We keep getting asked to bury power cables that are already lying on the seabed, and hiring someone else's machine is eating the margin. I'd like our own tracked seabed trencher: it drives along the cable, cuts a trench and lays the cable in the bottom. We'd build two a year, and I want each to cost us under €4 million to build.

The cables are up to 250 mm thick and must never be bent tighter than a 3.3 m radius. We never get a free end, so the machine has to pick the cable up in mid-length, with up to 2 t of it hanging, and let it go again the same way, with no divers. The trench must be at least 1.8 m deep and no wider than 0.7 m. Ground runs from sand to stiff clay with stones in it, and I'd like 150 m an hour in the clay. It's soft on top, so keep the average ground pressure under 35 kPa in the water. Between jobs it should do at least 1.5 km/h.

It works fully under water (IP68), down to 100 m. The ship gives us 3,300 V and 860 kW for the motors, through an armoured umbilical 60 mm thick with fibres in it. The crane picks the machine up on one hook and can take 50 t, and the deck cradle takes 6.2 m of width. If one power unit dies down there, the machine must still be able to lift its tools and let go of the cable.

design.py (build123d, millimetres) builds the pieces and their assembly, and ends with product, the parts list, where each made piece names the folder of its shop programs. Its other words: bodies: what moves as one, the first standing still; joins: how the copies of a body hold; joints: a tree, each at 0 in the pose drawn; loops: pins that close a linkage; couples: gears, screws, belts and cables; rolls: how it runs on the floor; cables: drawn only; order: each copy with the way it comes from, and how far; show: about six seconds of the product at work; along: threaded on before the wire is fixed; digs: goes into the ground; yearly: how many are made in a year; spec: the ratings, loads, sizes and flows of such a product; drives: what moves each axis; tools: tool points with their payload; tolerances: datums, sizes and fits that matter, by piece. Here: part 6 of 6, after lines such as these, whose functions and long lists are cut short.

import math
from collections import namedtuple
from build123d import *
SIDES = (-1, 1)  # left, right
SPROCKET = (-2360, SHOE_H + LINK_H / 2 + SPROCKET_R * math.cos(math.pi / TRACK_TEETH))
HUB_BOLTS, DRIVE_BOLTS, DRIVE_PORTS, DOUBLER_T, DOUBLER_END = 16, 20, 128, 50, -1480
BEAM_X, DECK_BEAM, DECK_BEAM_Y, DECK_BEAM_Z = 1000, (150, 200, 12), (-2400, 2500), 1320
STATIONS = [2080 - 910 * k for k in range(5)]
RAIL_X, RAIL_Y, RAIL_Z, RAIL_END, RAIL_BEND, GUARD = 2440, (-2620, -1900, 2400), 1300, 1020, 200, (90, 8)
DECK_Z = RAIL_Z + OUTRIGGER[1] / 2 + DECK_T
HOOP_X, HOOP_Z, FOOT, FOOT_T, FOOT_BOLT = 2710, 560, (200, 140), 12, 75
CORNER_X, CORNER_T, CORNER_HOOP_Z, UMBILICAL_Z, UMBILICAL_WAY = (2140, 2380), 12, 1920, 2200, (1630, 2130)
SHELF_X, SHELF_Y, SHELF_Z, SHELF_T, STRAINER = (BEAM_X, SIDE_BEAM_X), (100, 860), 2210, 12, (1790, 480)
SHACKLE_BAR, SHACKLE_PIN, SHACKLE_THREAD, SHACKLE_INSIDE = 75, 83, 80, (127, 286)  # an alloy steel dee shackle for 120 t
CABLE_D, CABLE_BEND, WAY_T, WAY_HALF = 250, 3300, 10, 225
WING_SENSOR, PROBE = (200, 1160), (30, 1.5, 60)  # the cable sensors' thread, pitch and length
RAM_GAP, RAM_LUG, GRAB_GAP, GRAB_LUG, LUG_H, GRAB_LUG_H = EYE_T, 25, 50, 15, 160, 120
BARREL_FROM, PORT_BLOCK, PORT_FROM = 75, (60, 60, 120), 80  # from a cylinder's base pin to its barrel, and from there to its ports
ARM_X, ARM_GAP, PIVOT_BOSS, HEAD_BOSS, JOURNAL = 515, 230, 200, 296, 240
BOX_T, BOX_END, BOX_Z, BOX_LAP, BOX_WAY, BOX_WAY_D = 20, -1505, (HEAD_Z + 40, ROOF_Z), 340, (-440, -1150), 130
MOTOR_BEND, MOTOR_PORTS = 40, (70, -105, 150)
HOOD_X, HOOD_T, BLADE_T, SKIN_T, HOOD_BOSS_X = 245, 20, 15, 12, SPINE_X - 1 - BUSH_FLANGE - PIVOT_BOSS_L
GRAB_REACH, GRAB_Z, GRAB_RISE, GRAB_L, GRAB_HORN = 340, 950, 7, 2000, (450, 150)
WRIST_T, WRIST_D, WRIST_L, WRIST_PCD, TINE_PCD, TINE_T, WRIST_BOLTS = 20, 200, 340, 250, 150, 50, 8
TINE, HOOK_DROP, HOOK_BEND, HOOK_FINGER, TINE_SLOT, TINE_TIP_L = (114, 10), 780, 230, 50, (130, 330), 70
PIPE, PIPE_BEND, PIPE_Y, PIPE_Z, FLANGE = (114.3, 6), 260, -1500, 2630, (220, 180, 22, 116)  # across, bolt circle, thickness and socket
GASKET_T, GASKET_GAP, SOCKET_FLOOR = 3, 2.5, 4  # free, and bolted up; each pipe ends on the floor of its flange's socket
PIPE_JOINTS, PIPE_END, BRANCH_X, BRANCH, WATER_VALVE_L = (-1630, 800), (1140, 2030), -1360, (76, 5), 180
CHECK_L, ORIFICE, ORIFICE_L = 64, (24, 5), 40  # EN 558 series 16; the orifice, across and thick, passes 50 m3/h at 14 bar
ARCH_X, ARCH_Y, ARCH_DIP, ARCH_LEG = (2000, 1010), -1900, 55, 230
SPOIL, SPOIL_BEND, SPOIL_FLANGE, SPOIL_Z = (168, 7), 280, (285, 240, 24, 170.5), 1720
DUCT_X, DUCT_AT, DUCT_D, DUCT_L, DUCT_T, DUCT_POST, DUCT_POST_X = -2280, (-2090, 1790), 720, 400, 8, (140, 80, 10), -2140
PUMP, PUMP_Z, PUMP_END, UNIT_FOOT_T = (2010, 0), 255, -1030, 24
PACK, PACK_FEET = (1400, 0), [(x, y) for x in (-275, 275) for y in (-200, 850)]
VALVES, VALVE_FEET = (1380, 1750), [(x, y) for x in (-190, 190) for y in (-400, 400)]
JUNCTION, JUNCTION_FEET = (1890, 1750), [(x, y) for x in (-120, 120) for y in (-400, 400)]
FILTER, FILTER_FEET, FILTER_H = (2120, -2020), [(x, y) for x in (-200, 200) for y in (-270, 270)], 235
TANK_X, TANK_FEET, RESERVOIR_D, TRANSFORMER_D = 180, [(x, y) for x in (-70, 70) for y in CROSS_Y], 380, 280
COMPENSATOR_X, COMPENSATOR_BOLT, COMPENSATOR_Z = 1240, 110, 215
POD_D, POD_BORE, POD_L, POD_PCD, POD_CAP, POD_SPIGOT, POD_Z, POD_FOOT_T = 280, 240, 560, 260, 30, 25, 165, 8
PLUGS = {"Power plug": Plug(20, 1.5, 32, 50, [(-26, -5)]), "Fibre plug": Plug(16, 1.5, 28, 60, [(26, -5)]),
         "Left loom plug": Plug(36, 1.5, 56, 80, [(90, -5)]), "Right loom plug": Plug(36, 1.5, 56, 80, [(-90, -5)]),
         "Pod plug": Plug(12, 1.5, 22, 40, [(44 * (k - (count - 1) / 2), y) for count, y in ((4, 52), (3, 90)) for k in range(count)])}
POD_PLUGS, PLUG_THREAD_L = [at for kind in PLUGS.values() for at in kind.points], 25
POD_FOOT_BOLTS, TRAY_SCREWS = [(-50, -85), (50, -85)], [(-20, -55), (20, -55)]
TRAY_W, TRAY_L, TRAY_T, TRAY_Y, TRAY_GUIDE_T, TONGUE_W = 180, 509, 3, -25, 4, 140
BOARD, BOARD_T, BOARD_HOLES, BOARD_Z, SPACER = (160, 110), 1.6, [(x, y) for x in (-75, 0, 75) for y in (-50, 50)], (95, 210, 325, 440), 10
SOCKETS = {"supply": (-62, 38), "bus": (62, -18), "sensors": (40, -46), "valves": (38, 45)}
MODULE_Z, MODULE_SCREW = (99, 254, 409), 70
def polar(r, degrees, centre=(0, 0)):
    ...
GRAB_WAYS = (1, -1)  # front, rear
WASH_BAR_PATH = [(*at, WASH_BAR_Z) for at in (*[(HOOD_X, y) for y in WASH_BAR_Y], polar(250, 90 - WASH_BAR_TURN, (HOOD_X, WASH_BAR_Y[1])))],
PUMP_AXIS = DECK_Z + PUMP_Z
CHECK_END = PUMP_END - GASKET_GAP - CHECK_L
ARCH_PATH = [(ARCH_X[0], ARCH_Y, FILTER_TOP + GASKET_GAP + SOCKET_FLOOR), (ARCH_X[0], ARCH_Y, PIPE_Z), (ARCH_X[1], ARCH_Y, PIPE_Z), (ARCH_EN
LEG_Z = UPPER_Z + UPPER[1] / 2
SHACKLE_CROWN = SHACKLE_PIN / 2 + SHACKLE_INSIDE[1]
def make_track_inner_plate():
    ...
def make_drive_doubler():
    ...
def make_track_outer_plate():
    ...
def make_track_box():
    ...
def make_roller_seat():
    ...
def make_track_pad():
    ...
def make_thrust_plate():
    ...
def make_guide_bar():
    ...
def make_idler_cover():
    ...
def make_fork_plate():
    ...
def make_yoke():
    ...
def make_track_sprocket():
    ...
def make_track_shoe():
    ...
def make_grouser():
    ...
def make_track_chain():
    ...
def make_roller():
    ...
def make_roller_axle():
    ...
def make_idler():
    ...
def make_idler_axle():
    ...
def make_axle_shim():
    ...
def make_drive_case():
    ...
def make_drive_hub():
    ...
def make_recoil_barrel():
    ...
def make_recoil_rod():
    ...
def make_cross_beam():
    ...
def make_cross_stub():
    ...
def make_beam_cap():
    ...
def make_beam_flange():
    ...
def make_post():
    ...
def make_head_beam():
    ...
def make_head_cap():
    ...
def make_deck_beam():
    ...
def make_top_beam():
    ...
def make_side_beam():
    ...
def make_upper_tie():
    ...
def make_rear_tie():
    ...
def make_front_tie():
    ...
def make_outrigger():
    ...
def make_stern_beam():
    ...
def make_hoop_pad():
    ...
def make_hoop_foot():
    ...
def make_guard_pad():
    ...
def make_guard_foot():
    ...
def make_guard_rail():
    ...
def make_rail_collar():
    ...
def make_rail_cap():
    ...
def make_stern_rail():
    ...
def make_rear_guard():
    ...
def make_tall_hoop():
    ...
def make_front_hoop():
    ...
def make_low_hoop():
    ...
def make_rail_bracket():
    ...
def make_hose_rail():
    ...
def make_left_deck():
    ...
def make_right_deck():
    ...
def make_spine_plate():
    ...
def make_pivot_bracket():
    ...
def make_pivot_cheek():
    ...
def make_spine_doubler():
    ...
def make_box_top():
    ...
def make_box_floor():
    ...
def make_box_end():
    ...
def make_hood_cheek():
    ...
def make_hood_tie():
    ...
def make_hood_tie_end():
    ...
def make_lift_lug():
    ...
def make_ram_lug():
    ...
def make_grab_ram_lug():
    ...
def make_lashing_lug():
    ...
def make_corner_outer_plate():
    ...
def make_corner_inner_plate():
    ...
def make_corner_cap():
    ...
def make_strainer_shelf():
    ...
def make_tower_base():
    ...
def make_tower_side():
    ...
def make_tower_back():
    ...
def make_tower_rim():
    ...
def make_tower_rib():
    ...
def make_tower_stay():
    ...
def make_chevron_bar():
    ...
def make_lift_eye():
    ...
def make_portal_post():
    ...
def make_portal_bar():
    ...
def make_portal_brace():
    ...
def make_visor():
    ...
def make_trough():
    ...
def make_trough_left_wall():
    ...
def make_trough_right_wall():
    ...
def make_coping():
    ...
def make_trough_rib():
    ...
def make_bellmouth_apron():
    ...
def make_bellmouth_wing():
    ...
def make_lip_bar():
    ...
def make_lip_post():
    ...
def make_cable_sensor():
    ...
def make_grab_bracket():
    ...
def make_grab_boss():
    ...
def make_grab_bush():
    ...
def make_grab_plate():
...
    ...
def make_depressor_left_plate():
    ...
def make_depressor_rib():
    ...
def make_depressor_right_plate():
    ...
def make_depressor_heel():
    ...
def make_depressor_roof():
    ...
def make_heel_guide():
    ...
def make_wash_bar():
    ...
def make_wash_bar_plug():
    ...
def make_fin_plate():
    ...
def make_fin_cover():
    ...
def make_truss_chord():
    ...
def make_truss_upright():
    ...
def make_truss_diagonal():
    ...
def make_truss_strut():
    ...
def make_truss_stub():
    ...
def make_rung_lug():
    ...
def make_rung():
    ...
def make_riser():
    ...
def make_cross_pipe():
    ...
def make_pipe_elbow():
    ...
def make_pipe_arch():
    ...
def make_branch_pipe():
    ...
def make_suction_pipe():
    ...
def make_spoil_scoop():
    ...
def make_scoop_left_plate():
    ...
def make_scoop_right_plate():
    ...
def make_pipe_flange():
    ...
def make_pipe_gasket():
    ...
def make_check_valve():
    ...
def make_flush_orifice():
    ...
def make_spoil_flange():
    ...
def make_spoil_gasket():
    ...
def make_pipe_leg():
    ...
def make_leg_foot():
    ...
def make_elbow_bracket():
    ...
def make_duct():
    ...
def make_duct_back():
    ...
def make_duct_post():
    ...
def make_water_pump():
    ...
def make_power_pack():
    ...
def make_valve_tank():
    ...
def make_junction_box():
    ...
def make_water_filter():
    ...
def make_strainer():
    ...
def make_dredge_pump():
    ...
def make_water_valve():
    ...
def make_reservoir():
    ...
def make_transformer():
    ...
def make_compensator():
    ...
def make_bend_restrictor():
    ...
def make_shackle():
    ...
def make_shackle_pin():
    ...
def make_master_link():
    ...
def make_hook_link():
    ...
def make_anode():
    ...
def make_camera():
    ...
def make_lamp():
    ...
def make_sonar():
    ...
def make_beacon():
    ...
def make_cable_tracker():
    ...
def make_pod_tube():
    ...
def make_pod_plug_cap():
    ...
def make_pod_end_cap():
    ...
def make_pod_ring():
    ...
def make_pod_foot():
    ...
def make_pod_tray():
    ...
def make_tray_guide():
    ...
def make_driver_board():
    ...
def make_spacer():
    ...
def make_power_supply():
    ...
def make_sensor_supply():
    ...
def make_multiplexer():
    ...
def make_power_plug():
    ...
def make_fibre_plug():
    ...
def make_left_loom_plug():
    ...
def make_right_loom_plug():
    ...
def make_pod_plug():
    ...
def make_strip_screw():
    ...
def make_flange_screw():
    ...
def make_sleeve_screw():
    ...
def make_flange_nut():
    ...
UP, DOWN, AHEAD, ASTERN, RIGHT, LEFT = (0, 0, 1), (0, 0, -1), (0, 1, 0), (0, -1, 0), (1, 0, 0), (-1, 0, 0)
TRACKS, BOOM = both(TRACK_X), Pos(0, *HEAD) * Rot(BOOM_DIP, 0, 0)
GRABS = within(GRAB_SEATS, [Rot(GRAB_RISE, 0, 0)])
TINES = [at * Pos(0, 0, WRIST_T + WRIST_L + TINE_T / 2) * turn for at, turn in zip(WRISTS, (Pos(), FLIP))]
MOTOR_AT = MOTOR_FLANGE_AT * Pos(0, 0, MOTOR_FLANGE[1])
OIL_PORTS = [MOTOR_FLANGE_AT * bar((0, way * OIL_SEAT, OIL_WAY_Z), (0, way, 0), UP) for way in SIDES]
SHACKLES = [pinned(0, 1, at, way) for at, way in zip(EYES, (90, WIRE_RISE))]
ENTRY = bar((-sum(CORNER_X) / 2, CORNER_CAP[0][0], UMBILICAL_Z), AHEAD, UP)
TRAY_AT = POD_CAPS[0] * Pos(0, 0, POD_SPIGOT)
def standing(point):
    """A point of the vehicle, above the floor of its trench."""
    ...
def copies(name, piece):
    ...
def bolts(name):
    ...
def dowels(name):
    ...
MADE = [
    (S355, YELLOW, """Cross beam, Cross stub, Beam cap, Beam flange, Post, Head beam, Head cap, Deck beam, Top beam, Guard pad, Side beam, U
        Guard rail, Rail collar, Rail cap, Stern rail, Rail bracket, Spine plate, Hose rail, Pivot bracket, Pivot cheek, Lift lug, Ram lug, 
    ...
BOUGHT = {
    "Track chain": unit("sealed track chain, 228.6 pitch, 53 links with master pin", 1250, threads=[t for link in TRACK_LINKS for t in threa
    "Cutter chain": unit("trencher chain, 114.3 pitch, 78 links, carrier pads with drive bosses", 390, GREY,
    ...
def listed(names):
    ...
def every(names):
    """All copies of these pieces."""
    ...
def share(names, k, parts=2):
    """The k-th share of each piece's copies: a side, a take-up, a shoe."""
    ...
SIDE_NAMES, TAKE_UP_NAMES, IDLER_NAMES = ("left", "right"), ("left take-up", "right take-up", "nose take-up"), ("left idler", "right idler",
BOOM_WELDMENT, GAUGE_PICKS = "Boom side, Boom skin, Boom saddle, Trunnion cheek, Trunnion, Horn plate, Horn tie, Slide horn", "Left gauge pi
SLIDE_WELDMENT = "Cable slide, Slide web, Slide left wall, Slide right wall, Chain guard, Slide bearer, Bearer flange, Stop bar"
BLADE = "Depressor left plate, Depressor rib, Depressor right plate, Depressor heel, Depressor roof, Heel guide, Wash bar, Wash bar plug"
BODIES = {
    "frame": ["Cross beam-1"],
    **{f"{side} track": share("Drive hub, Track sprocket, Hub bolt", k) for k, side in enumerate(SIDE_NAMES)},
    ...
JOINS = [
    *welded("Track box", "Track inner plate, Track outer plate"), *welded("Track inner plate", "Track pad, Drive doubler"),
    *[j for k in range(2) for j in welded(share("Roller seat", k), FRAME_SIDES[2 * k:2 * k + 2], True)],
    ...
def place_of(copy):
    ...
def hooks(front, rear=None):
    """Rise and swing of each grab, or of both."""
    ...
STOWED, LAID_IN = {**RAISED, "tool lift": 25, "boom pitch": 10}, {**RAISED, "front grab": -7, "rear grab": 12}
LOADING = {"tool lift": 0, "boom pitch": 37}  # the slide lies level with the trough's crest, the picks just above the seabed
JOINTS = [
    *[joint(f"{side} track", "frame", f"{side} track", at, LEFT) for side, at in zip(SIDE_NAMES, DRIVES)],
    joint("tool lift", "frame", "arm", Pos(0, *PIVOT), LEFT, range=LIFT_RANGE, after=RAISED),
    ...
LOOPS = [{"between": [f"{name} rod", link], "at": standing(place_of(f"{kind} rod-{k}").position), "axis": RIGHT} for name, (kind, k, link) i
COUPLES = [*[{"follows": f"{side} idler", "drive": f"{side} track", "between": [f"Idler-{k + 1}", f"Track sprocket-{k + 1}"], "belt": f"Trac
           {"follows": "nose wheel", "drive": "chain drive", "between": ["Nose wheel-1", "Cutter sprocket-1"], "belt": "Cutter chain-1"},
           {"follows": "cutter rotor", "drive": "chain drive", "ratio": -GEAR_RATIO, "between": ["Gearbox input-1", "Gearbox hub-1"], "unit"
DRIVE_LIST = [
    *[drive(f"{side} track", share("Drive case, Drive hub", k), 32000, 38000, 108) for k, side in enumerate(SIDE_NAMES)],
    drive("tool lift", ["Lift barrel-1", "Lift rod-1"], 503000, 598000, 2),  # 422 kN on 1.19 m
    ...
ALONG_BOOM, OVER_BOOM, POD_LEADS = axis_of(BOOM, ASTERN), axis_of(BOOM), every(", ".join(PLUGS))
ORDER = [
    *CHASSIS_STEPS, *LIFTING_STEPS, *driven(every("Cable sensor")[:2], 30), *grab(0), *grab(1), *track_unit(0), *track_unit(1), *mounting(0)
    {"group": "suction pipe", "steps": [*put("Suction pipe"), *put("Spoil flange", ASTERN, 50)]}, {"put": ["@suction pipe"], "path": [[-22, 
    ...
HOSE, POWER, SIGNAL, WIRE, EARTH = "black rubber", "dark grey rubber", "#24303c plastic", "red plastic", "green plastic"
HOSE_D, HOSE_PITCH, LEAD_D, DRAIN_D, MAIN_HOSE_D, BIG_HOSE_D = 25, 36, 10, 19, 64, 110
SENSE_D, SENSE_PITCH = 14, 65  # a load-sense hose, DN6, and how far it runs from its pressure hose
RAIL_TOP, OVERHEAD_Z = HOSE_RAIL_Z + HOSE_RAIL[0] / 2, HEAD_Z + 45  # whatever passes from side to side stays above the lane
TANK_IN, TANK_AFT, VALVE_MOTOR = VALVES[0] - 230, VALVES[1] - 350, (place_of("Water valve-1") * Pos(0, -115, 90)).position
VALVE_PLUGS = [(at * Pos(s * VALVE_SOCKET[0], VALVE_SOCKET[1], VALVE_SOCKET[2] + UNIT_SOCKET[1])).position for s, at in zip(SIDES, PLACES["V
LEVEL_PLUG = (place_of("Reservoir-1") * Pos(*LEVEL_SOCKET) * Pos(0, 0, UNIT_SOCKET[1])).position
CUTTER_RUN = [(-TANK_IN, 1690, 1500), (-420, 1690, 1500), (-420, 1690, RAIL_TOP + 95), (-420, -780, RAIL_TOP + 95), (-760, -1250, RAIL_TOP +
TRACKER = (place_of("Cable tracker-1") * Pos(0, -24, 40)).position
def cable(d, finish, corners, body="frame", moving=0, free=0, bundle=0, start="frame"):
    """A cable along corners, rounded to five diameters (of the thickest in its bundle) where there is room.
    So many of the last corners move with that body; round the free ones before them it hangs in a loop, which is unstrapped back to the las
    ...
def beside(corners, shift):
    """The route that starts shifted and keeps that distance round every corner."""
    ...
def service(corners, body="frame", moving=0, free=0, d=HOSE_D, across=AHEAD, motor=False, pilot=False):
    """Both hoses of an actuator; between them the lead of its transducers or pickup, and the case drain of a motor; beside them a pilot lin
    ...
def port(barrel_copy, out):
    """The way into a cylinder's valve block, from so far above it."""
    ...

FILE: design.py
def side_lines(k):
    """What each side has alike: its track's lines with the brake's release, and those of its power pack and water pump."""
    m = lambda *corners: [(SIDES[k] * x, y, z) for x, y, z in corners]
    to_track = [(TANK_IN, 2000, 1500), (830, 2000, 1500), (830, 2000, 880), (1330, 2000, 880)] if k == 0 else [(TANK_IN, 1570, 1510), (1020, 1570, 1510), (1020, 750, 1510), (720, 750, 1510), (720, 750, 880), (1330, 750, 880)]
    vessel = COMPENSATOR_X + 200, STATIONS[3], LEG_Z + COMPENSATOR_Z
    pressure = m((PACK[0] - 80, -600, 1805), (1125, -600, 1805), (1125, 1050, 1805), (1240, 1250, 1740), (1240, TANK_AFT, 1740))
    return [
        *service(m(*to_track, (1330, -1300, 880), (1330, -1850, SPROCKET[1]), (1330, SPROCKET[0] + DRIVE_PORTS, SPROCKET[1])), d=38, motor=True, pilot=True),
        cable(MAIN_HOSE_D, HOSE, pressure),
        cable(SENSE_D, HOSE, beside(pressure, (0, SENSE_PITCH, 0)), bundle=MAIN_HOSE_D),  # load sense
        cable(10, HOSE, m(vessel, (1550, *vessel[1:]), (1550, -450, 2100), (1550, -200, 2100), (PACK[0], -200, 2000), (PACK[0], -200, 1860))),
        cable(10, HOSE, m((*vessel[:2], vessel[2] + 30), (PUMP[0], vessel[1], vessel[2] + 30), (PUMP[0], -300, 2150), (PUMP[0], -300, PUMP_AXIS + 225))),
        cable(140, HOSE, m((PUMP[0], STRAINER[1], SHELF_Z + 20), (PUMP[0], STRAINER[1], PUMP_AXIS + 250))),
    ]


def at_points(place, *points):
    return [(place * Pos(*point)).position for point in points]


def along_grab(k):
    """Along the outer side of a grab's arm, and round the flange into its wrist."""
    side, flange, port_y = GRAB_GAP / 2 + GRAB_LUG + 12, WRIST_PCD / 2 + 50, GRAB_L + WRIST_L / 2
    return at_points(GRABS[k], *[(GRAB_WAYS[k] * x, y, 0) for x, y in ((side, 650), (side, GRAB_L - 250), (flange, GRAB_L - 80), (flange, port_y), (WRIST_D / 2, port_y))])


def along_corridor(z, y):
    """From the right valve tank aft, between the deck beam and the top beam."""
    return [(TANK_IN, 1470, z), (BEAM_X + 40, 1470, z), (BEAM_X + 40, y, z)]


def crossing_over(y, z, x, *corners):
    """From the junction box's lid through the spine's window to x on the right side."""
    return [(-JUNCTION[0], y, DECK_Z + 380), (-JUNCTION[0], y, z), (x, y, z), *corners]


def plug(k, y, z, *corners):
    """From the k-th connector of the pod aft to y, then up or down to z."""
    copy = POD_LEADS[k - 1]
    at = (place_of(copy) * Pos(0, 0, PLUGS[copy.rsplit("-", 1)[0]].length)).position
    return [at, (at.X, y, at.Z), (at.X, y, z), *corners]


def sensor_lead(k, copy, rise):
    """From the k-th connector of the pod up to the tower's base, and so far along a sensor's stalk into it."""
    x, y, z = (place_of(copy) * Pos(0, 0, rise)).position
    aft, lane, round_the_tower = 1270 + 14 * (k - 5), BEAM_X + 14 * k, 2150 if y > 0 else -920
    return cable(LEAD_D, SIGNAL, plug(k, aft, z, (lane, aft, z), (lane, round_the_tower, z), (x, round_the_tower, z), (x, y - 24, z)))


def probe_tail(k, out):
    """The way out of a cable sensor, and so far on."""
    return at_points(place_of(f"Cable sensor-{k}"), *[(0, 0, PROBE[2] - WAY_T + z) for z in (0, out)])


def pod_wire(d, *corners, finish=WIRE):
    """A wire in the pod, in the tray's coordinates."""
    return cable(d, finish, [(TRAY_AT * Pos(*c)).position for c in corners])


def from_plug(k, z, j=None):
    """The inner end of a connector."""
    x, y = POD_PLUGS[k - 1] if j is None else polar(PLUGS[POD_LEADS[k - 1].rsplit("-", 1)[0]].d / 4, 90 * j, POD_PLUGS[k - 1])
    return [(x, y, PLUG_THREAD_L - POD_CAP - POD_SPIGOT), (x, y, z)]


def over_boards(k, z, j=None):
    """From a connector that lies as low as the boards, up over their parts and along to z."""
    start, (x, y, turn) = from_plug(k, 12, j)
    return [start, (x, y, turn), (x, y + 20, turn + 20), (x, y + 20, z)]


def to_module(side, z, j):
    """Round the tray's edge into the side of a supply or of the multiplexer."""
    return [(side * 102, 20, z), (side * 102, TRAY_Y - 12 - 4 * j, z), (side * 55, TRAY_Y - 12 - 4 * j, z)]


def to_board(socket, z, rise):
    x, y = SOCKETS[socket]
    return [(-x, rise, z + y), (-x, TRAY_Y + SPACER + BOARD_T + 10, z + y)]


# 3300 V: ship -> umbilical -> junction box -> 2 power packs (72 A each), 2 water pumps (16 A each), transformer (1.5 A). Each of the five has its own three cores in the umbilical, and on
#   the ship its own breaker, overload and earth-fault relay and soft starter, so the controls run with all motors off. Each cable has an earth core from the box's earth bar.
#   The stop button opens the four motors' contactors, and through the fibre the multiplexer's stop contact, which feeds the coil rail of each board.
# 110 V, 9 A: transformer, fused -> pod connector 1 -> power supply and sensor supply; the earth core ends under a screw of the tray. The pod's 90 W of heat leave through its wall.
# 24 V, 25 A, the controls' rail: power supply -> 4 driver boards (5 A fuse each) and the multiplexer (1 A fuse).
# 24 V, 12 A, isolated from that: sensor supply -> connectors 5 to 11 -> 2 cameras, 2 lamps, the sonar, the beacon and the tracker. Each lead has its own electronic fuse (4 A for a lamp,
#   1.5 A for the others) and a switch that the ship works by RS-485, so a flooded unit goes off alone. Their video and data reach the multiplexer's isolated ports.
# Signals: fibre -> connector 2 -> multiplexer -> RS-485 -> boards. Each board has 8 coil outputs of 0.8 A, of which five work at once at most, and 6 inputs of 4 to 20 mA.
#   Boards 1 and 2 reach the left valve tank through connector 3 (38 of 48 contacts): track, brake, lift, pitch, cutter, dredge pump and water valve, 13 coils; 2 pickups, 5 transducers, the reservoir's
#   level and the bellmouth's 2 cable sensors. Boards 3 and 4 reach the right one through connector 4 (40 of 48): track, brake, depressor with its float, 2 grabs and 2 tines, 14 coils; a pickup,
#   8 transducers and the heel's cable sensor. Transducers and pickups use the lead between their actuator's hoses. Each cable and lead is drawn as one, with all its cores
# Oil, 350 bar for the cutter and 250 for the rest, 2 x 750 l/min: reservoir -> power packs -> valve tanks -> actuators, and back. The cutter takes 630 l/min, the dredge pump 135 and each track 190 at most. The tanks share
#   pressure and return, so either pack raises the tools; with both dead, a second vehicle does so through a hot stab. Without current the valves centre, the cylinders hold and the brakes apply.
#   The tanks' shuttle valves pick the highest load pressure, which the load-sense hoses lead to the regulators of both packs; without a load, the pumps stand by.
#   The pilot line of a track releases its brake. That of the depressor opens its holding valve while both its lines are vented: then it floats, with its 58 kN m of weight on the cable or the stop.
#   The cutter's small line leads the left tank's compensator through the motor's flange to the oil in trunnion and gearbox.
# Water, 14 bar: strainers -> pumps -> check valves -> filter -> arch -> wash bar, which takes 210 of the pumps' 260 m3/h; the branch's orifice passes the rest, which flushes the dredge pump.
# The line on the tow shackle leads forward through the portal. The crane's hook takes the hook link, and lifts by it clear above the tower.
CABLES = [
    cable(60, HOSE, [(ENTRY.position.X, y, z) for y, z in ((6100, 2880), (4600, 2380), (3000, UMBILICAL_Z), (1700, UMBILICAL_Z))] + [(-JUNCTION[0], 1500, 2030), (-JUNCTION[0], 1500, DECK_Z + 380)]),
    cable(60, "#5a4632 rubber", [(0, 6250, 4100), (0, 3350, 3130), (0, 2500, 2950), *at_points(SHACKLES[1], (SHACKLE_CROWN + SHACKLE_BAR, 0, 0))], "tow shackle", 1),
    *side_lines(0), *side_lines(1),
    *[cable(d, HOSE, [(s * x, 2060, z) for s, z in ((-1, DECK_Z + 420), (-1, top), (1, top), (1, DECK_Z + 420))], bundle=MAIN_HOSE_D)
      for d, x, top in ((MAIN_HOSE_D, 1210, OVERHEAD_Z), (MAIN_HOSE_D, 1290, OVERHEAD_Z + 80), (SENSE_D, 1250, OVERHEAD_Z + 40))],  # shared pressure, return and load sense
    cable(BIG_HOSE_D, HOSE, [(-TANK_IN, 1985, 1700), (-660, 1985, 1700), (-660, 1985, 955), (-TANK_X, 1500, 955), (-TANK_X, 1000, 955)]),  # return
    cable(BIG_HOSE_D, HOSE, [(-TANK_X - RESERVOIR_D / 2, -150, 955), (-780, -150, 955), (-780, -150, 1635), (225 - PACK[0], -150, 1635)]),  # suction
    cable(BIG_HOSE_D, HOSE, [(-TANK_X - RESERVOIR_D / 2, 100, 955), (-830, 100, 955), (-830, 100, 2210), (790, 100, 2210), (790, 100, 1610), (PACK[0] - 225, 100, 1610)]),
    *service([(-TANK_IN, 1535, 1500), (-560, 1535, 1500), (-560, 1535, 1250), (-560, -300, 1250), (-ARM_X, -600, 1350), *port("Lift barrel-1", 250)], "lift barrel", 1, 2),
    *service([(-TANK_IN, 1865, 1500), (-365, 1865, 1500), (-365, 1865, RAIL_TOP + 50), (-365, -900, RAIL_TOP + 50), (*BOX_WAY, RAIL_TOP + 50), (*BOX_WAY, 2540), (BOX_WAY[0], -1330, 2470), (-ARM_X, -1850, 2470),
              *port("Pitch barrel-1", 300)], "pitch barrel", 1, 1),
    *service([*CUTTER_RUN, *at_points(MOTOR_AT, *[Vector(MOTOR_PORTS) - Vector(0, out, 0) for out in (250, 0)])], "boom", 1, 2, d=MAIN_HOSE_D, motor=True),
    cable(LEAD_D, HOSE, [*beside(CUTTER_RUN, (0, -90, 0)), *at_points(OIL_PORTS[0], (0, 0, 200), (0, 0, 0))], "boom", 1, 2, MAIN_HOSE_D),
    *service([*along_corridor(1765, -1060), (895, -1060, 1765), (895, -1060, 2680), (0, -1020, 2680), *port("Depressor barrel-1", 150)], "depressor barrel", 1, 2, d=16, pilot=True),
    *service([(TANK_IN, 1800, 1750), (895, 1800, 1750), (895, 1800, 2050), *port("Grab barrel-1", 150)], "front grab barrel", 1, 2, d=16),
    *service([*along_corridor(1725, -1260), (880, -1260, 1725), (880, -1260, 2050), *port("Grab barrel-2", 150)], "rear grab barrel", 1, 2, d=16),
    *service([(TANK_IN, 1690, 1460), (885, 1690, 1460), (885, 1690, 1000), *along_grab(0)], "front grab", 5, 1, d=12),
    *service([*along_corridor(1460, -1120), (885, -1120, 1460), (885, -1120, 1000), *along_grab(1)], "rear grab", 5, 1, d=12),
    *service([(-1230, TANK_AFT, 1470), (-1230, 1250, 1470), (-1110, 1050, 1470), (-1110, -1700, 1470), (-1195, -1900, 1470), (-1195, DUCT_AT[0], 1470), (-1195, DUCT_AT[0], SPOIL_Z - 100)], d=30, across=RIGHT, motor=True),
    *service([(-1500, TANK_AFT, 1740), (-1500, 1200, 1740), (-1500, 1200, 2100), (-1720, 900, 2100), (-1720, -1000, 2100), (-1720, -1300, VALVE_MOTOR.Z), (-1720, VALVE_MOTOR.Y, VALVE_MOTOR.Z), VALVE_MOTOR - Vector(45, 0, 0)], d=10, across=RIGHT),
    cable(24, POWER, [(-PUMP[0], TANK_AFT, PUMP_AXIS), (-PUMP[0], 960, PUMP_AXIS)]),
    cable(34, POWER, [(-1780, TANK_AFT, PUMP_AXIS), (-1780, 1210, PUMP_AXIS), (-PACK[0], 1210, PUMP_AXIS - 5), (-PACK[0], 1070, PUMP_AXIS - 5)]),
    cable(24, POWER, crossing_over(2005, 2200, 2060, (2060, 1130, 2200), (PUMP[0], 1130, PUMP_AXIS + 30), (PUMP[0], 960, PUMP_AXIS + 30))),
    cable(34, POWER, crossing_over(1965, 2200, PACK[0] + 60, (PACK[0] + 60, 1190, 2200), (PACK[0], 1190, PUMP_AXIS - 5), (PACK[0], 1070, PUMP_AXIS - 5))),
    cable(20, POWER, [(-1750, TANK_AFT, 1470), (-1750, 1290, 1470), (-1300, 1340, 1560), (-1100, 1340, 1560), (-1000, 1420, 1560), (-480, 1420, 1560), (-480, 1420, 860), (TANK_X - 40, 1420, 860), (TANK_X - 40, 860, 860)]),
    cable(14, POWER, plug(1, 1180, OVERHEAD_Z, (1700, 1180, OVERHEAD_Z), (1700, 1885, OVERHEAD_Z), (-620, 1885, OVERHEAD_Z), (-620, 1465, OVERHEAD_Z), (-620, 1465, 860), (TANK_X + 40, 1465, 860), (TANK_X + 40, 860, 860))),
    cable(10, SIGNAL, plug(2, 1205, OVERHEAD_Z, (1725, 1205, OVERHEAD_Z), (1725, 1905, OVERHEAD_Z), (-JUNCTION[0], 1905, OVERHEAD_Z), (-JUNCTION[0], 1905, DECK_Z + 380))),
    cable(18, SIGNAL, plug(3, 1230, OVERHEAD_Z, (1750, 1230, OVERHEAD_Z), (1750, VALVE_PLUGS[0].Y, OVERHEAD_Z), (*tuple(VALVE_PLUGS[0])[:2], OVERHEAD_Z), VALVE_PLUGS[0])),
    cable(18, SIGNAL, plug(4, 1250, 2040, (VALVE_PLUGS[1].X, 1250, 2040), (*tuple(VALVE_PLUGS[1])[:2], 2040), VALVE_PLUGS[1])),
    *[sensor_lead(5 + k, copy, rise) for k, (copy, rise) in enumerate((("Camera-1", 30), ("Lamp-1", 45), ("Sonar-1", 30), ("Beacon-1", 45), ("Camera-2", 60), ("Lamp-2", 75)))],
    cable(LEAD_D, SIGNAL, plug(11, 1360, 2250, (1950, 2150, 2250), (TRACKER.X, 2150, 2250), (TRACKER.X, 2150, TRACKER.Z), TRACKER)),
    cable(LEAD_D, SIGNAL, [LEVEL_PLUG, (-TANK_X, LEVEL_PLUG.Y, 1170), (-TANK_X, 480, 1170), (-420, 480, 1170), (-420, 1435, 1170), (-420, 1435, 1640), (-TANK_IN, 1435, 1640)]),
    cable(8, SIGNAL, [*probe_tail(1, 100), (-400, 2600, 1480), (-1200, 2300, 1480), (-1200, VALVES[1] + 350, 1480)]),
    cable(8, SIGNAL, [*probe_tail(2, 35), (330, 2740, 900), (-450, 2740, 900), (-450, 2600, 1500), (-1230, 2320, 1500), (-1230, VALVES[1] + 350, 1500)]),
    cable(8, SIGNAL, [*probe_tail(3, 150), (0, -6100, -650), (HOOD_X + 30, -6100, -650), (HOOD_X + 30, -2600, 2300), (HOOD_X + 30, -2200, 2380), (150, -2200, 2380), (150, -1800, 2400),
                      *[port("Depressor barrel-1", -PORT_BLOCK[1] / 2)[0] + Vector(x, 0, 0) for x in (150, PORT_BLOCK[0] / 2)]], "depressor barrel", 1, 2, start="depressor"),
    cable(100, HOSE, [(PUMP[0], CHECK_END - GASKET_GAP - SOCKET_FLOOR, PUMP_AXIS), (PUMP[0], -1280, PUMP_AXIS), (ARCH_X[0], -1620, DECK_Z + 130), (ARCH_X[0], FILTER[1] + 230, DECK_Z + 130)]),
    cable(100, HOSE, [(PIPE_END[0], PIPE_Y, PIPE_END[1]), (PIPE_END[0], PIPE_Y, 1650), (1400, ARCH_Y, DECK_Z + 130), (FILTER[0] - 250, ARCH_Y, DECK_Z + 130)]),
    cable(BIG_HOSE_D, HOSE, [ARCH_PATH[0][-1], Vector(ARCH_PATH[0][-1]) * 2 - Vector(ARCH_PATH[0][-2]), (400, -2000, 2250), (330, -2700, 1800), (330, -3200, 1100),
                             *at_points(BOOM, Vector(WASH_BAR_PATH[0][-1]) * 2 - Vector(WASH_BAR_PATH[0][-2]), WASH_BAR_PATH[0][-1])], "depressor", 4, 1),
    cable(60, HOSE, at_points(place_of("Flush orifice-1"), (0, 0, ORIFICE_L), (0, 0, 200)) + [(-1650, DUCT_AT[0] + 106, SPOIL_Z + 88)]),
    *[pod_wire(4, *way(1, z - 55, 2 * j), *to_module(-1, z - 55, 0)) for j, (way, z) in enumerate(zip((from_plug, over_boards), MODULE_Z))],
    pod_wire(3, *from_plug(1, 32, 1), (-102, 20, 32), (-95, -50, 18), (TRAY_SCREWS[0][0] - 30, TRAY_SCREWS[0][1], TRAY_T + 2), (TRAY_SCREWS[0][0] - 6.5, TRAY_SCREWS[0][1], TRAY_T + 2), finish=EARTH),
    pod_wire(3, *over_boards(2, MODULE_Z[2] - 58), *to_module(1, MODULE_Z[2] - 58, 0)),
    *[pod_wire(3, *from_plug(5 + j, z, 2 * n), *to_module(1 if POD_PLUGS[4 + j][0] > 0 else -1, z, j // 2)) for n, start in enumerate(MODULE_Z[1:]) for j in range(7) for z in [start - 45 + 8 * j]],  # power, then data
    pod_wire(4, *to_module(-1, MODULE_Z[0] + 50, 2)[:0:-1], *to_module(-1, MODULE_Z[2] - 58, 2)[1:]),
    pod_wire(3, (0, TRAY_Y - 20, MODULE_Z[1] + MODULE_SCREW - 4), (0, TRAY_Y - 20, MODULE_Z[2] - MODULE_SCREW + 4)),
    *[pod_wire(4, *to_module(1, MODULE_Z[0] + 10 * j, j)[::-1], *to_board("supply", z, 34 + 6 * j)) for j, z in enumerate(BOARD_Z)],
    *[pod_wire(4, *to_module(-1, MODULE_Z[2] + 25 + 10 * j, j)[::-1], *to_board("bus", z, 34 + 6 * j)) for j, z in enumerate(BOARD_Z)],
    *[pod_wire(5, *from_plug(3 + j // 2, 25, 2 * (j % 2) + n), *to_board(socket, z, 56 + 10 * j + 5 * n)) for j, z in enumerate(BOARD_Z) for n, socket in enumerate(("valves", "sensors"))],
]


if __name__ == "__main__":
    assembly = Compound(children=[
        *copies("Track inner plate", make_track_inner_plate()),  # Track inner plate
        *copies("Drive doubler", make_drive_doubler()),  # Drive doubler
        *copies("Track outer plate", make_track_outer_plate()),  # Track outer plate
        *copies("Track box", make_track_box()),  # Track box
        *copies("Track pad", make_track_pad()),  # Track pad
        *copies("Thrust plate", make_thrust_plate()),  # Thrust plate
        *copies("Guide bar", make_guide_bar()),  # Guide bar
        *copies("Idler cover", make_idler_cover()),  # Idler cover
        *copies("Fork plate", make_fork_plate()),  # Fork plate
        *copies("Yoke", make_yoke()),  # Yoke
        *copies("Recoil barrel", make_recoil_barrel()),  # Recoil barrel
        *copies("Recoil rod", make_recoil_rod()),  # Recoil rod
        *bolts("Recoil bolt"),  # Recoil bolt
        *bolts("Yoke bolt"),  # Yoke bolt
        *copies("Idler", make_idler()),  # Idler
        *copies("Idler axle", make_idler_axle()),  # Idler axle
        *copies("Nose wheel", make_nose_wheel()),  # Nose wheel
        *copies("Nose axle", make_nose_axle()),  # Nose axle
        *copies("Axle shim", make_axle_shim()),  # Axle shim
        *bolts("Axle bolt"),  # Axle bolt
        *copies("Roller", make_roller()),  # Roller
        *copies("Roller axle", make_roller_axle()),  # Roller axle
        *copies("Roller seat", make_roller_seat()),  # Roller seat
        *bolts("Roller bolt"),  # Roller bolt
        *copies("Drive case", make_drive_case()),  # Drive case
        *copies("Drive hub", make_drive_hub()),  # Drive hub
        *bolts("Drive bolt"),  # Drive bolt
        *copies("Track sprocket", make_track_sprocket()),  # Track sprocket
        *bolts("Hub bolt"),  # Hub bolt
        *copies("Track chain", make_track_chain()),  # Track chain
        *copies("Track shoe", make_track_shoe()),  # Track shoe
        *copies("Grouser", make_grouser()),  # Grouser
        *bolts("Shoe bolt"),  # Shoe bolt
        *copies("Anode", make_anode()),  # Anode
        *bolts("Anode bolt"),  # Anode bolt
        *bolts("Mount bolt"),  # Mount bolt
        *dowels("Mount dowel"),  # Mount dowel
        *copies("Cross beam", make_cross_beam()),  # Cross beam
        *copies("Cross stub", make_cross_stub()),  # Cross stub
        *copies("Beam cap", make_beam_cap()),  # Beam cap
        *copies("Beam flange", make_beam_flange()),  # Beam flange
        *copies("Post", make_post()),  # Post
        *copies("Head beam", make_head_beam()),  # Head beam
        *copies("Head cap", make_head_cap()),  # Head cap
        *copies("Deck beam", make_deck_beam()),  # Deck beam
        *copies("Top beam", make_top_beam()),  # Top beam
        *copies("Guard pad", make_guard_pad()),  # Guard pad
        *copies("Side beam", make_side_beam()),  # Side beam
        *copies("Upper tie", make_upper_tie()),  # Upper tie
        *copies("Rear tie", make_rear_tie()),  # Rear tie
        *copies("Front tie", make_front_tie()),  # Front tie
        *copies("Outrigger", make_outrigger()),  # Outrigger
        *copies("Hoop pad", make_hoop_pad()),  # Hoop pad
        *copies("Stern beam", make_stern_beam()),  # Stern beam
        *copies("Guard rail", make_guard_rail()),  # Guard rail
        *copies("Rail collar", make_rail_collar()),  # Rail collar
        *copies("Rail cap", make_rail_cap()),  # Rail cap
        *copies("Stern rail", make_stern_rail()),  # Stern rail
        *copies("Rail bracket", make_rail_bracket()),  # Rail bracket
        *copies("Left deck", make_left_deck()),  # Left deck
        *copies("Right deck", make_right_deck()),  # Right deck
        *copies("Spine plate", make_spine_plate()),  # Spine plate
        *copies("Hose rail", make_hose_rail()),  # Hose rail
        *copies("Pivot bracket", make_pivot_bracket()),  # Pivot bracket
        *copies("Hood cheek", make_hood_cheek()),  # Hood cheek
        *copies("Hood tie", make_hood_tie()),  # Hood tie
        *copies("Hood tie end", make_hood_tie_end()),  # Hood tie end
        *copies("Spine doubler", make_spine_doubler()),  # Spine doubler
        *copies("Box floor", make_box_floor()),  # Box floor
        *copies("Box top", make_box_top()),  # Box top
        *copies("Box end", make_box_end()),  # Box end
        *copies("Pivot cheek", make_pivot_cheek()),  # Pivot cheek
        *copies("Lift lug", make_lift_lug()),  # Lift lug
        *copies("Ram lug", make_ram_lug()),  # Ram lug
        *copies("Lashing lug", make_lashing_lug()),  # Lashing lug
        *copies("Grab ram lug", make_grab_ram_lug()),  # Grab ram lug
        *copies("Grab bracket", make_grab_bracket()),  # Grab bracket
        *copies("Corner inner plate", make_corner_inner_plate()),  # Corner inner plate
        *copies("Corner outer plate", make_corner_outer_plate()),  # Corner outer plate
        *copies("Corner cap", make_corner_cap()),  # Corner cap
        *copies("Strainer shelf", make_strainer_shelf()),  # Strainer shelf
        *copies("Trough", make_trough()),  # Trough
        *copies("Trough left wall", make_trough_left_wall()),  # Trough left wall
        *copies("Trough right wall", make_trough_right_wall()),  # Trough right wall
        *copies("Coping", make_coping()),  # Coping
        *copies("Trough rib", make_trough_rib()),  # Trough rib
        *copies("Bellmouth apron", make_bellmouth_apron()),  # Bellmouth apron
        *copies("Bellmouth wing", make_bellmouth_wing()),  # Bellmouth wing
        *copies("Lip post", make_lip_post()),  # Lip post
        *copies("Lip bar", make_lip_bar()),  # Lip bar
        *copies("Cable sensor", make_cable_sensor()),  # Cable sensor
        *copies("Spoil scoop", make_spoil_scoop()),  # Spoil scoop
        *copies("Scoop left plate", make_scoop_left_plate()),  # Scoop left plate
        *copies("Scoop right plate", make_scoop_right_plate()),  # Scoop right plate
        *copies("Tower base", make_tower_base()),  # Tower base
        *copies("Tower side", make_tower_side()),  # Tower side
        *copies("Tower back", make_tower_back()),  # Tower back
        *copies("Tower rim", make_tower_rim()),  # Tower rim
        *copies("Tower rib", make_tower_rib()),  # Tower rib
        *copies("Tower stay", make_tower_stay()),  # Tower stay
        *copies("Chevron bar", make_chevron_bar()),  # Chevron bar
        *copies("Lift eye", make_lift_eye()),  # Lift eye
        *copies("Portal post", make_portal_post()),  # Portal post
        *copies("Portal bar", make_portal_bar()),  # Portal bar
        *copies("Portal brace", make_portal_brace()),  # Portal brace
        *copies("Visor", make_visor()),  # Visor
        *copies("Duct post", make_duct_post()),  # Duct post
        *copies("Duct", make_duct()),  # Duct
        *copies("Duct back", make_duct_back()),  # Duct back
        *copies("Front hoop", make_front_hoop()),  # Front hoop
        *copies("Tall hoop", make_tall_hoop()),  # Tall hoop
        *copies("Low hoop", make_low_hoop()),  # Low hoop
        *copies("Hoop foot", make_hoop_foot()),  # Hoop foot
        *bolts("Hoop bolt"),  # Hoop bolt
        *copies("Rear guard", make_rear_guard()),  # Rear guard
        *copies("Guard foot", make_guard_foot()),  # Guard foot
        *bolts("Guard bolt"),  # Guard bolt
        *copies("Pivot boss", make_pivot_boss()),  # Pivot boss

        *copies("Arm boss", make_arm_boss()),  # Arm boss
        *copies("Head boss", make_head_boss()),  # Head boss
        *copies("Grab boss", make_grab_boss()),  # Grab boss
        *copies("Grease nipple", make_grease_nipple()),  # Grease nipple
        *copies("Grab bush", make_grab_bush()),  # Grab bush
        *copies("Grab plate", make_grab_plate()),  # Grab plate
        *copies("Grab web", make_grab_web()),  # Grab web
        *copies("Wrist flange", make_wrist_flange()),  # Wrist flange
        *copies("Wrist case", make_wrist_case()),  # Wrist case
        *copies("Wrist shaft", make_wrist_shaft()),  # Wrist shaft
        *bolts("Wrist bolt"),  # Wrist bolt
        *copies("Tine hub", make_tine_hub()),  # Tine hub
        *copies("Tine", make_tine()),  # Tine
        *copies("Tine tip", make_tine_tip()),  # Tine tip
        *bolts("Tine bolt"),  # Tine bolt
        *copies("Main pin", make_main_pin()),  # Main pin
        *copies("Hood pin", make_hood_pin()),  # Hood pin
        *copies("Ram pin", make_ram_pin()),  # Ram pin
        *copies("Long pin", make_long_pin()),  # Long pin
        *copies("Grab pin", make_grab_pin()),  # Grab pin
        *copies("Grab pivot pin", make_grab_pivot_pin()),  # Grab pivot pin
        *copies("Keeper", make_keeper()),  # Keeper
        *bolts("Keeper bolt"),  # Keeper bolt
        *copies("Lift barrel", make_lift_barrel()),  # Lift barrel
        *copies("Lift rod", make_lift_rod()),  # Lift rod
        *copies("Pitch barrel", make_pitch_barrel()),  # Pitch barrel
        *copies("Pitch rod", make_pitch_rod()),  # Pitch rod
        *copies("Depressor barrel", make_depressor_barrel()),  # Depressor barrel
        *copies("Depressor rod", make_depressor_rod()),  # Depressor rod
        *copies("Grab barrel", make_grab_barrel()),  # Grab barrel
        *copies("Grab rod", make_grab_rod()),  # Grab rod
        *copies("Arm inner plate", make_arm_inner_plate()),  # Arm inner plate
        *copies("Arm outer plate", make_arm_outer_plate()),  # Arm outer plate
        *copies("Arm web", make_arm_web()),  # Arm web
        *copies("Arm tie", make_arm_tie()),  # Arm tie
        *copies("Arm shoulder", make_arm_shoulder()),  # Arm shoulder
        *copies("Shoulder gusset", make_shoulder_gusset()),  # Shoulder gusset
        *copies("Pivot bush", make_pivot_bush()),  # Pivot bush
        *copies("Head bush", make_head_bush()),  # Head bush
        *copies("Boom side", make_boom_side()),  # Boom side
        *copies("Boom skin", make_boom_skin()),  # Boom skin
        *copies("Wear strip", make_wear_strip()),  # Wear strip
        *copies("Strip screw", make_strip_screw()),  # Strip screw
        *copies("Boom saddle", make_boom_saddle()),  # Boom saddle
        *copies("Trunnion cheek", make_trunnion_cheek()),  # Trunnion cheek
        *copies("Slide horn", make_slide_horn()),  # Slide horn
        *copies("Horn plate", make_horn_plate()),  # Horn plate
        *copies("Horn tie", make_horn_tie()),  # Horn tie
        *copies("Trunnion", make_trunnion()),  # Trunnion
        *copies("Gearbox case", make_gearbox_case()),  # Gearbox case
        *copies("Gearbox hub", make_gearbox_hub()),  # Gearbox hub
        *copies("Gearbox input", make_gearbox_input()),  # Gearbox input
        *bolts("Spindle bolt"),  # Spindle bolt
        *copies("Motor flange", make_motor_flange()),  # Motor flange
        *copies("Flange ring", make_flange_ring()),  # Flange ring
        *copies("Flange screw", make_flange_screw()),  # Flange screw
        *copies("Oil plug", make_oil_plug()),  # Oil plug
        *copies("Head shaft", make_head_shaft()),  # Head shaft
        *copies("Shaft sleeve", make_shaft_sleeve()),  # Shaft sleeve
        *copies("Sleeve screw", make_sleeve_screw()),  # Sleeve screw
        *copies("Head drum", make_head_drum()),  # Head drum
        *copies("Cutter sprocket", make_cutter_sprocket()),  # Cutter sprocket
        *bolts("Drum bolt"),  # Drum bolt
        *copies("Cutter motor", make_cutter_motor()),  # Cutter motor
        *copies("Cutter motor shaft", make_cutter_motor_shaft()),  # Cutter motor shaft
        *bolts("Motor screw"),  # Motor screw
        *copies("Cutter chain", make_cutter_chain()),  # Cutter chain
        *copies("Pick carrier", make_pick_carrier()),  # Pick carrier
        *bolts("Carrier bolt"),  # Carrier bolt
        *copies("Pick", make_pick()),  # Pick
        *copies("Left gauge pick", make_left_gauge_pick()),  # Left gauge pick
        *copies("Right gauge pick", make_right_gauge_pick()),  # Right gauge pick
        *copies("Cable slide", make_cable_slide()),  # Cable slide
        *copies("Slide web", make_slide_web()),  # Slide web
        *copies("Slide left wall", make_slide_left_wall()),  # Slide left wall
        *copies("Slide right wall", make_slide_right_wall()),  # Slide right wall
        *copies("Chain guard", make_chain_guard()),  # Chain guard
        *copies("Slide bearer", make_slide_bearer()),  # Slide bearer
        *copies("Bearer flange", make_bearer_flange()),  # Bearer flange
        *bolts("Bearer bolt"),  # Bearer bolt
        *dowels("Bearer dowel"),  # Bearer dowel
        *copies("Stop bar", make_stop_bar()),  # Stop bar
        *copies("Hood left side", make_hood_left_side()),  # Hood left side
        *copies("Hood right side", make_hood_right_side()),  # Hood right side
        *copies("Hood back", make_hood_back()),  # Hood back
        *copies("Hood tube", make_hood_tube()),  # Hood tube
        *copies("Hood beam", make_hood_beam()),  # Hood beam
        *copies("Hood lug", make_hood_lug()),  # Hood lug
        *copies("Depressor left plate", make_depressor_left_plate()),  # Depressor left plate
        *copies("Depressor rib", make_depressor_rib()),  # Depressor rib
        *copies("Depressor right plate", make_depressor_right_plate()),  # Depressor right plate
        *copies("Depressor heel", make_depressor_heel()),  # Depressor heel
        *copies("Depressor roof", make_depressor_roof()),  # Depressor roof
        *copies("Heel guide", make_heel_guide()),  # Heel guide
        *copies("Wash bar", make_wash_bar()),  # Wash bar
        *copies("Wash bar plug", make_wash_bar_plug()),  # Wash bar plug
        *copies("Fin plate", make_fin_plate()),  # Fin plate
        *copies("Fin cover", make_fin_cover()),  # Fin cover
        *copies("Truss chord", make_truss_chord()),  # Truss chord
        *copies("Truss upright", make_truss_upright()),  # Truss upright
        *copies("Truss diagonal", make_truss_diagonal()),  # Truss diagonal
        *copies("Truss strut", make_truss_strut()),  # Truss strut
        *copies("Truss stub", make_truss_stub()),  # Truss stub
        *copies("Rung lug", make_rung_lug()),  # Rung lug
        *copies("Rung", make_rung()),  # Rung
        *copies("Riser", make_riser()),  # Riser
        *copies("Cross pipe", make_cross_pipe()),  # Cross pipe
        *copies("Pipe elbow", make_pipe_elbow()),  # Pipe elbow
        *copies("Pipe arch", make_pipe_arch()),  # Pipe arch
        *copies("Branch pipe", make_branch_pipe()),  # Branch pipe
        *copies("Water valve", make_water_valve()),  # Water valve
        *copies("Flush orifice", make_flush_orifice()),  # Flush orifice
        *copies("Pipe leg", make_pipe_leg()),  # Pipe leg
        *copies("Leg foot", make_leg_foot()),  # Leg foot
        *copies("Elbow bracket", make_elbow_bracket()),  # Elbow bracket
        *bolts("Leg bolt"),  # Leg bolt
        *copies("Check valve", make_check_valve()),  # Check valve
        *copies("Pipe gasket", make_pipe_gasket()),  # Pipe gasket
        *copies("Pipe flange", make_pipe_flange()),  # Pipe flange
        *bolts("Check bolt"),  # Check bolt
        *bolts("Flange bolt"),  # Flange bolt
        *bolts("Joint bolt"),  # Joint bolt
        *copies("Flange nut", make_flange_nut()),  # Flange nut
        *copies("Suction pipe", make_suction_pipe()),  # Suction pipe
        *copies("Spoil gasket", make_spoil_gasket()),  # Spoil gasket
        *copies("Spoil flange", make_spoil_flange()),  # Spoil flange
        *bolts("Spoil bolt"),  # Spoil bolt
        *copies("Water pump", make_water_pump()),  # Water pump
        *copies("Power pack", make_power_pack()),  # Power pack
        *copies("Valve tank", make_valve_tank()),  # Valve tank
        *copies("Junction box", make_junction_box()),  # Junction box
        *copies("Water filter", make_water_filter()),  # Water filter
        *copies("Dredge pump", make_dredge_pump()),  # Dredge pump
        *copies("Reservoir", make_reservoir()),  # Reservoir
        *copies("Transformer", make_transformer()),  # Transformer
        *bolts("Unit bolt"),  # Unit bolt
        *copies("Strainer", make_strainer()),  # Strainer
        *bolts("Strainer bolt"),  # Strainer bolt
        *copies("Compensator", make_compensator()),  # Compensator
        *bolts("Compensator bolt"),  # Compensator bolt
        *copies("Camera", make_camera()),  # Camera
        *copies("Lamp", make_lamp()),  # Lamp
        *copies("Sonar", make_sonar()),  # Sonar
        *copies("Beacon", make_beacon()),  # Beacon
        *copies("Cable tracker", make_cable_tracker()),  # Cable tracker
        *bolts("Sensor bolt"),  # Sensor bolt
        *copies("Shackle", make_shackle()),  # Shackle
        *copies("Shackle pin", make_shackle_pin()),  # Shackle pin
        *copies("Master link", make_master_link()),  # Master link
        *copies("Hook link", make_hook_link()),  # Hook link
        *copies("Bend restrictor", make_bend_restrictor()),  # Bend restrictor
        *bolts("Entry bolt"),  # Entry bolt
        *copies("Pod tube", make_pod_tube()),  # Pod tube
        *copies("Pod plug cap", make_pod_plug_cap()),  # Pod plug cap
        *copies("Pod end cap", make_pod_end_cap()),  # Pod end cap
        *copies("Pod ring", make_pod_ring()),  # Pod ring
        *bolts("Pod screw"),  # Pod screw
        *copies("Pod foot", make_pod_foot()),  # Pod foot
        *bolts("Pod foot bolt"),  # Pod foot bolt
        *bolts("Pod deck bolt"),  # Pod deck bolt
        *copies("Power plug", make_power_plug()),  # Power plug
        *copies("Fibre plug", make_fibre_plug()),  # Fibre plug
        *copies("Left loom plug", make_left_loom_plug()),  # Left loom plug
        *copies("Right loom plug", make_right_loom_plug()),  # Right loom plug
        *copies("Pod plug", make_pod_plug()),  # Pod plug
        *copies("Pod tray", make_pod_tray()),  # Pod tray
        *copies("Tray guide", make_tray_guide()),  # Tray guide
        *bolts("Tray screw"),  # Tray screw
        *copies("Spacer", make_spacer()),  # Spacer
        *copies("Driver board", make_driver_board()),  # Driver board
        *bolts("Board screw"),  # Board screw
        *copies("Power supply", make_power_supply()),  # Power supply
        *copies("Sensor supply", make_sensor_supply()),  # Sensor supply
        *copies("Multiplexer", make_multiplexer()),  # Multiplexer
    ])

product = {
    "name": "Seabed cable trencher",
    "yearly": 2,
    "pieces": {**{name: {"folder": name.lower().replace(" ", "_"), "material": material, "finish": finish} for material, finish, names in MADE for name in listed(names)}, **BOUGHT},
    "bodies": BODIES,
    "joins": JOINS,
    "joints": JOINTS,
    "loops": LOOPS,
    "couples": COUPLES,
    "drives": DRIVE_LIST,
    "tools": [{"on": f"Tine-{k + 1}", "at": standing((at * Pos(0, -HOOK_DROP - HOOK_BEND + (TINE[0] + CABLE_D) / 2, 0)).position), "payload_kg": 1000} for k, at in enumerate(TINES)],  # 2 t of cable on the pair
    "rolls": {"along": AHEAD, "wheels": [[f"{side} track", f"Track sprocket-{k + 1}"] for k, side in enumerate(SIDE_NAMES)]},  # it runs on the shoes, which these drive
    "digs": every(f"{BOOM_WELDMENT}, {SLIDE_WELDMENT}, {BLADE}, Wear strip, Strip screw, Cutter chain, Pick carrier, Carrier bolt, Pick, {GAUGE_PICKS}, Nose wheel, Nose axle, Truss chord, Truss stub")
    + every("Rung, Rung lug, Tine, Tine tip") + ["Cable sensor-3"] + share("Thrust plate, Guide bar, Recoil barrel, Recoil rod, Recoil bolt, Fork plate, Yoke, Yoke bolt, Axle shim, Axle bolt", 2, 3),
    "tolerances": {"together": [["Track pad", "Beam flange"], ["Slide horn", "Bearer flange"]]},  # their dowel holes are reamed through both
    "cables": CABLES,
    "order": ORDER,
    "show": [
        {"move": {**STOWED, **hooks((-7, -20))}, "seconds": 1.2},  # raise the tools, and lower the hooks beside the cable
        {"move": hooks((-7, 25), (-7, 20)), "seconds": 0.4},  # scoop it up
        {"move": hooks((9, 25), (10, 20)), "seconds": 0.5},  # lift it through the lane
        {"move": {**LOADING, **hooks((19.5, 25), (33, 20))}, "seconds": 0.6},  # and past the standing chain, while the slide comes down; a taut cable is held higher in front
        {"move": hooks((14.5, 52), (28, 52)), "seconds": 0.3},  # swing it over the coping
        {"move": hooks((3.5, 90), (17.5, 90)), "seconds": 0.3},  # and between the slide's walls
        {"move": {"front grab": LAID_IN["front grab"]}, "seconds": 0.3},  # lay it in the trough
        {"move": {"boom pitch": 0, "chain drive": 720}, "seconds": 1},  # only now start the chain, under its guard, and sink it
        {"move": LAID_IN, "seconds": 0.2},
        {"move": {"front tine": 0, "rear tine": 0}, "seconds": 0.4},  # swing the hooks out from under the cable
        {"move": {**hooks((0, 0)), "depressor lift": 0}, "seconds": 0.7},  # press it down
        {"move": {"roll": 1500, "chain drive": 2160}, "seconds": 1.6, "steady": True},  # and trench ahead
    ],
    "spec": {"grams": 46_000_000, "size": [2 * HOOP_X + GUARD[0], None, None], "volts": 3300, "watts": 860_000, "ip": 68},
}
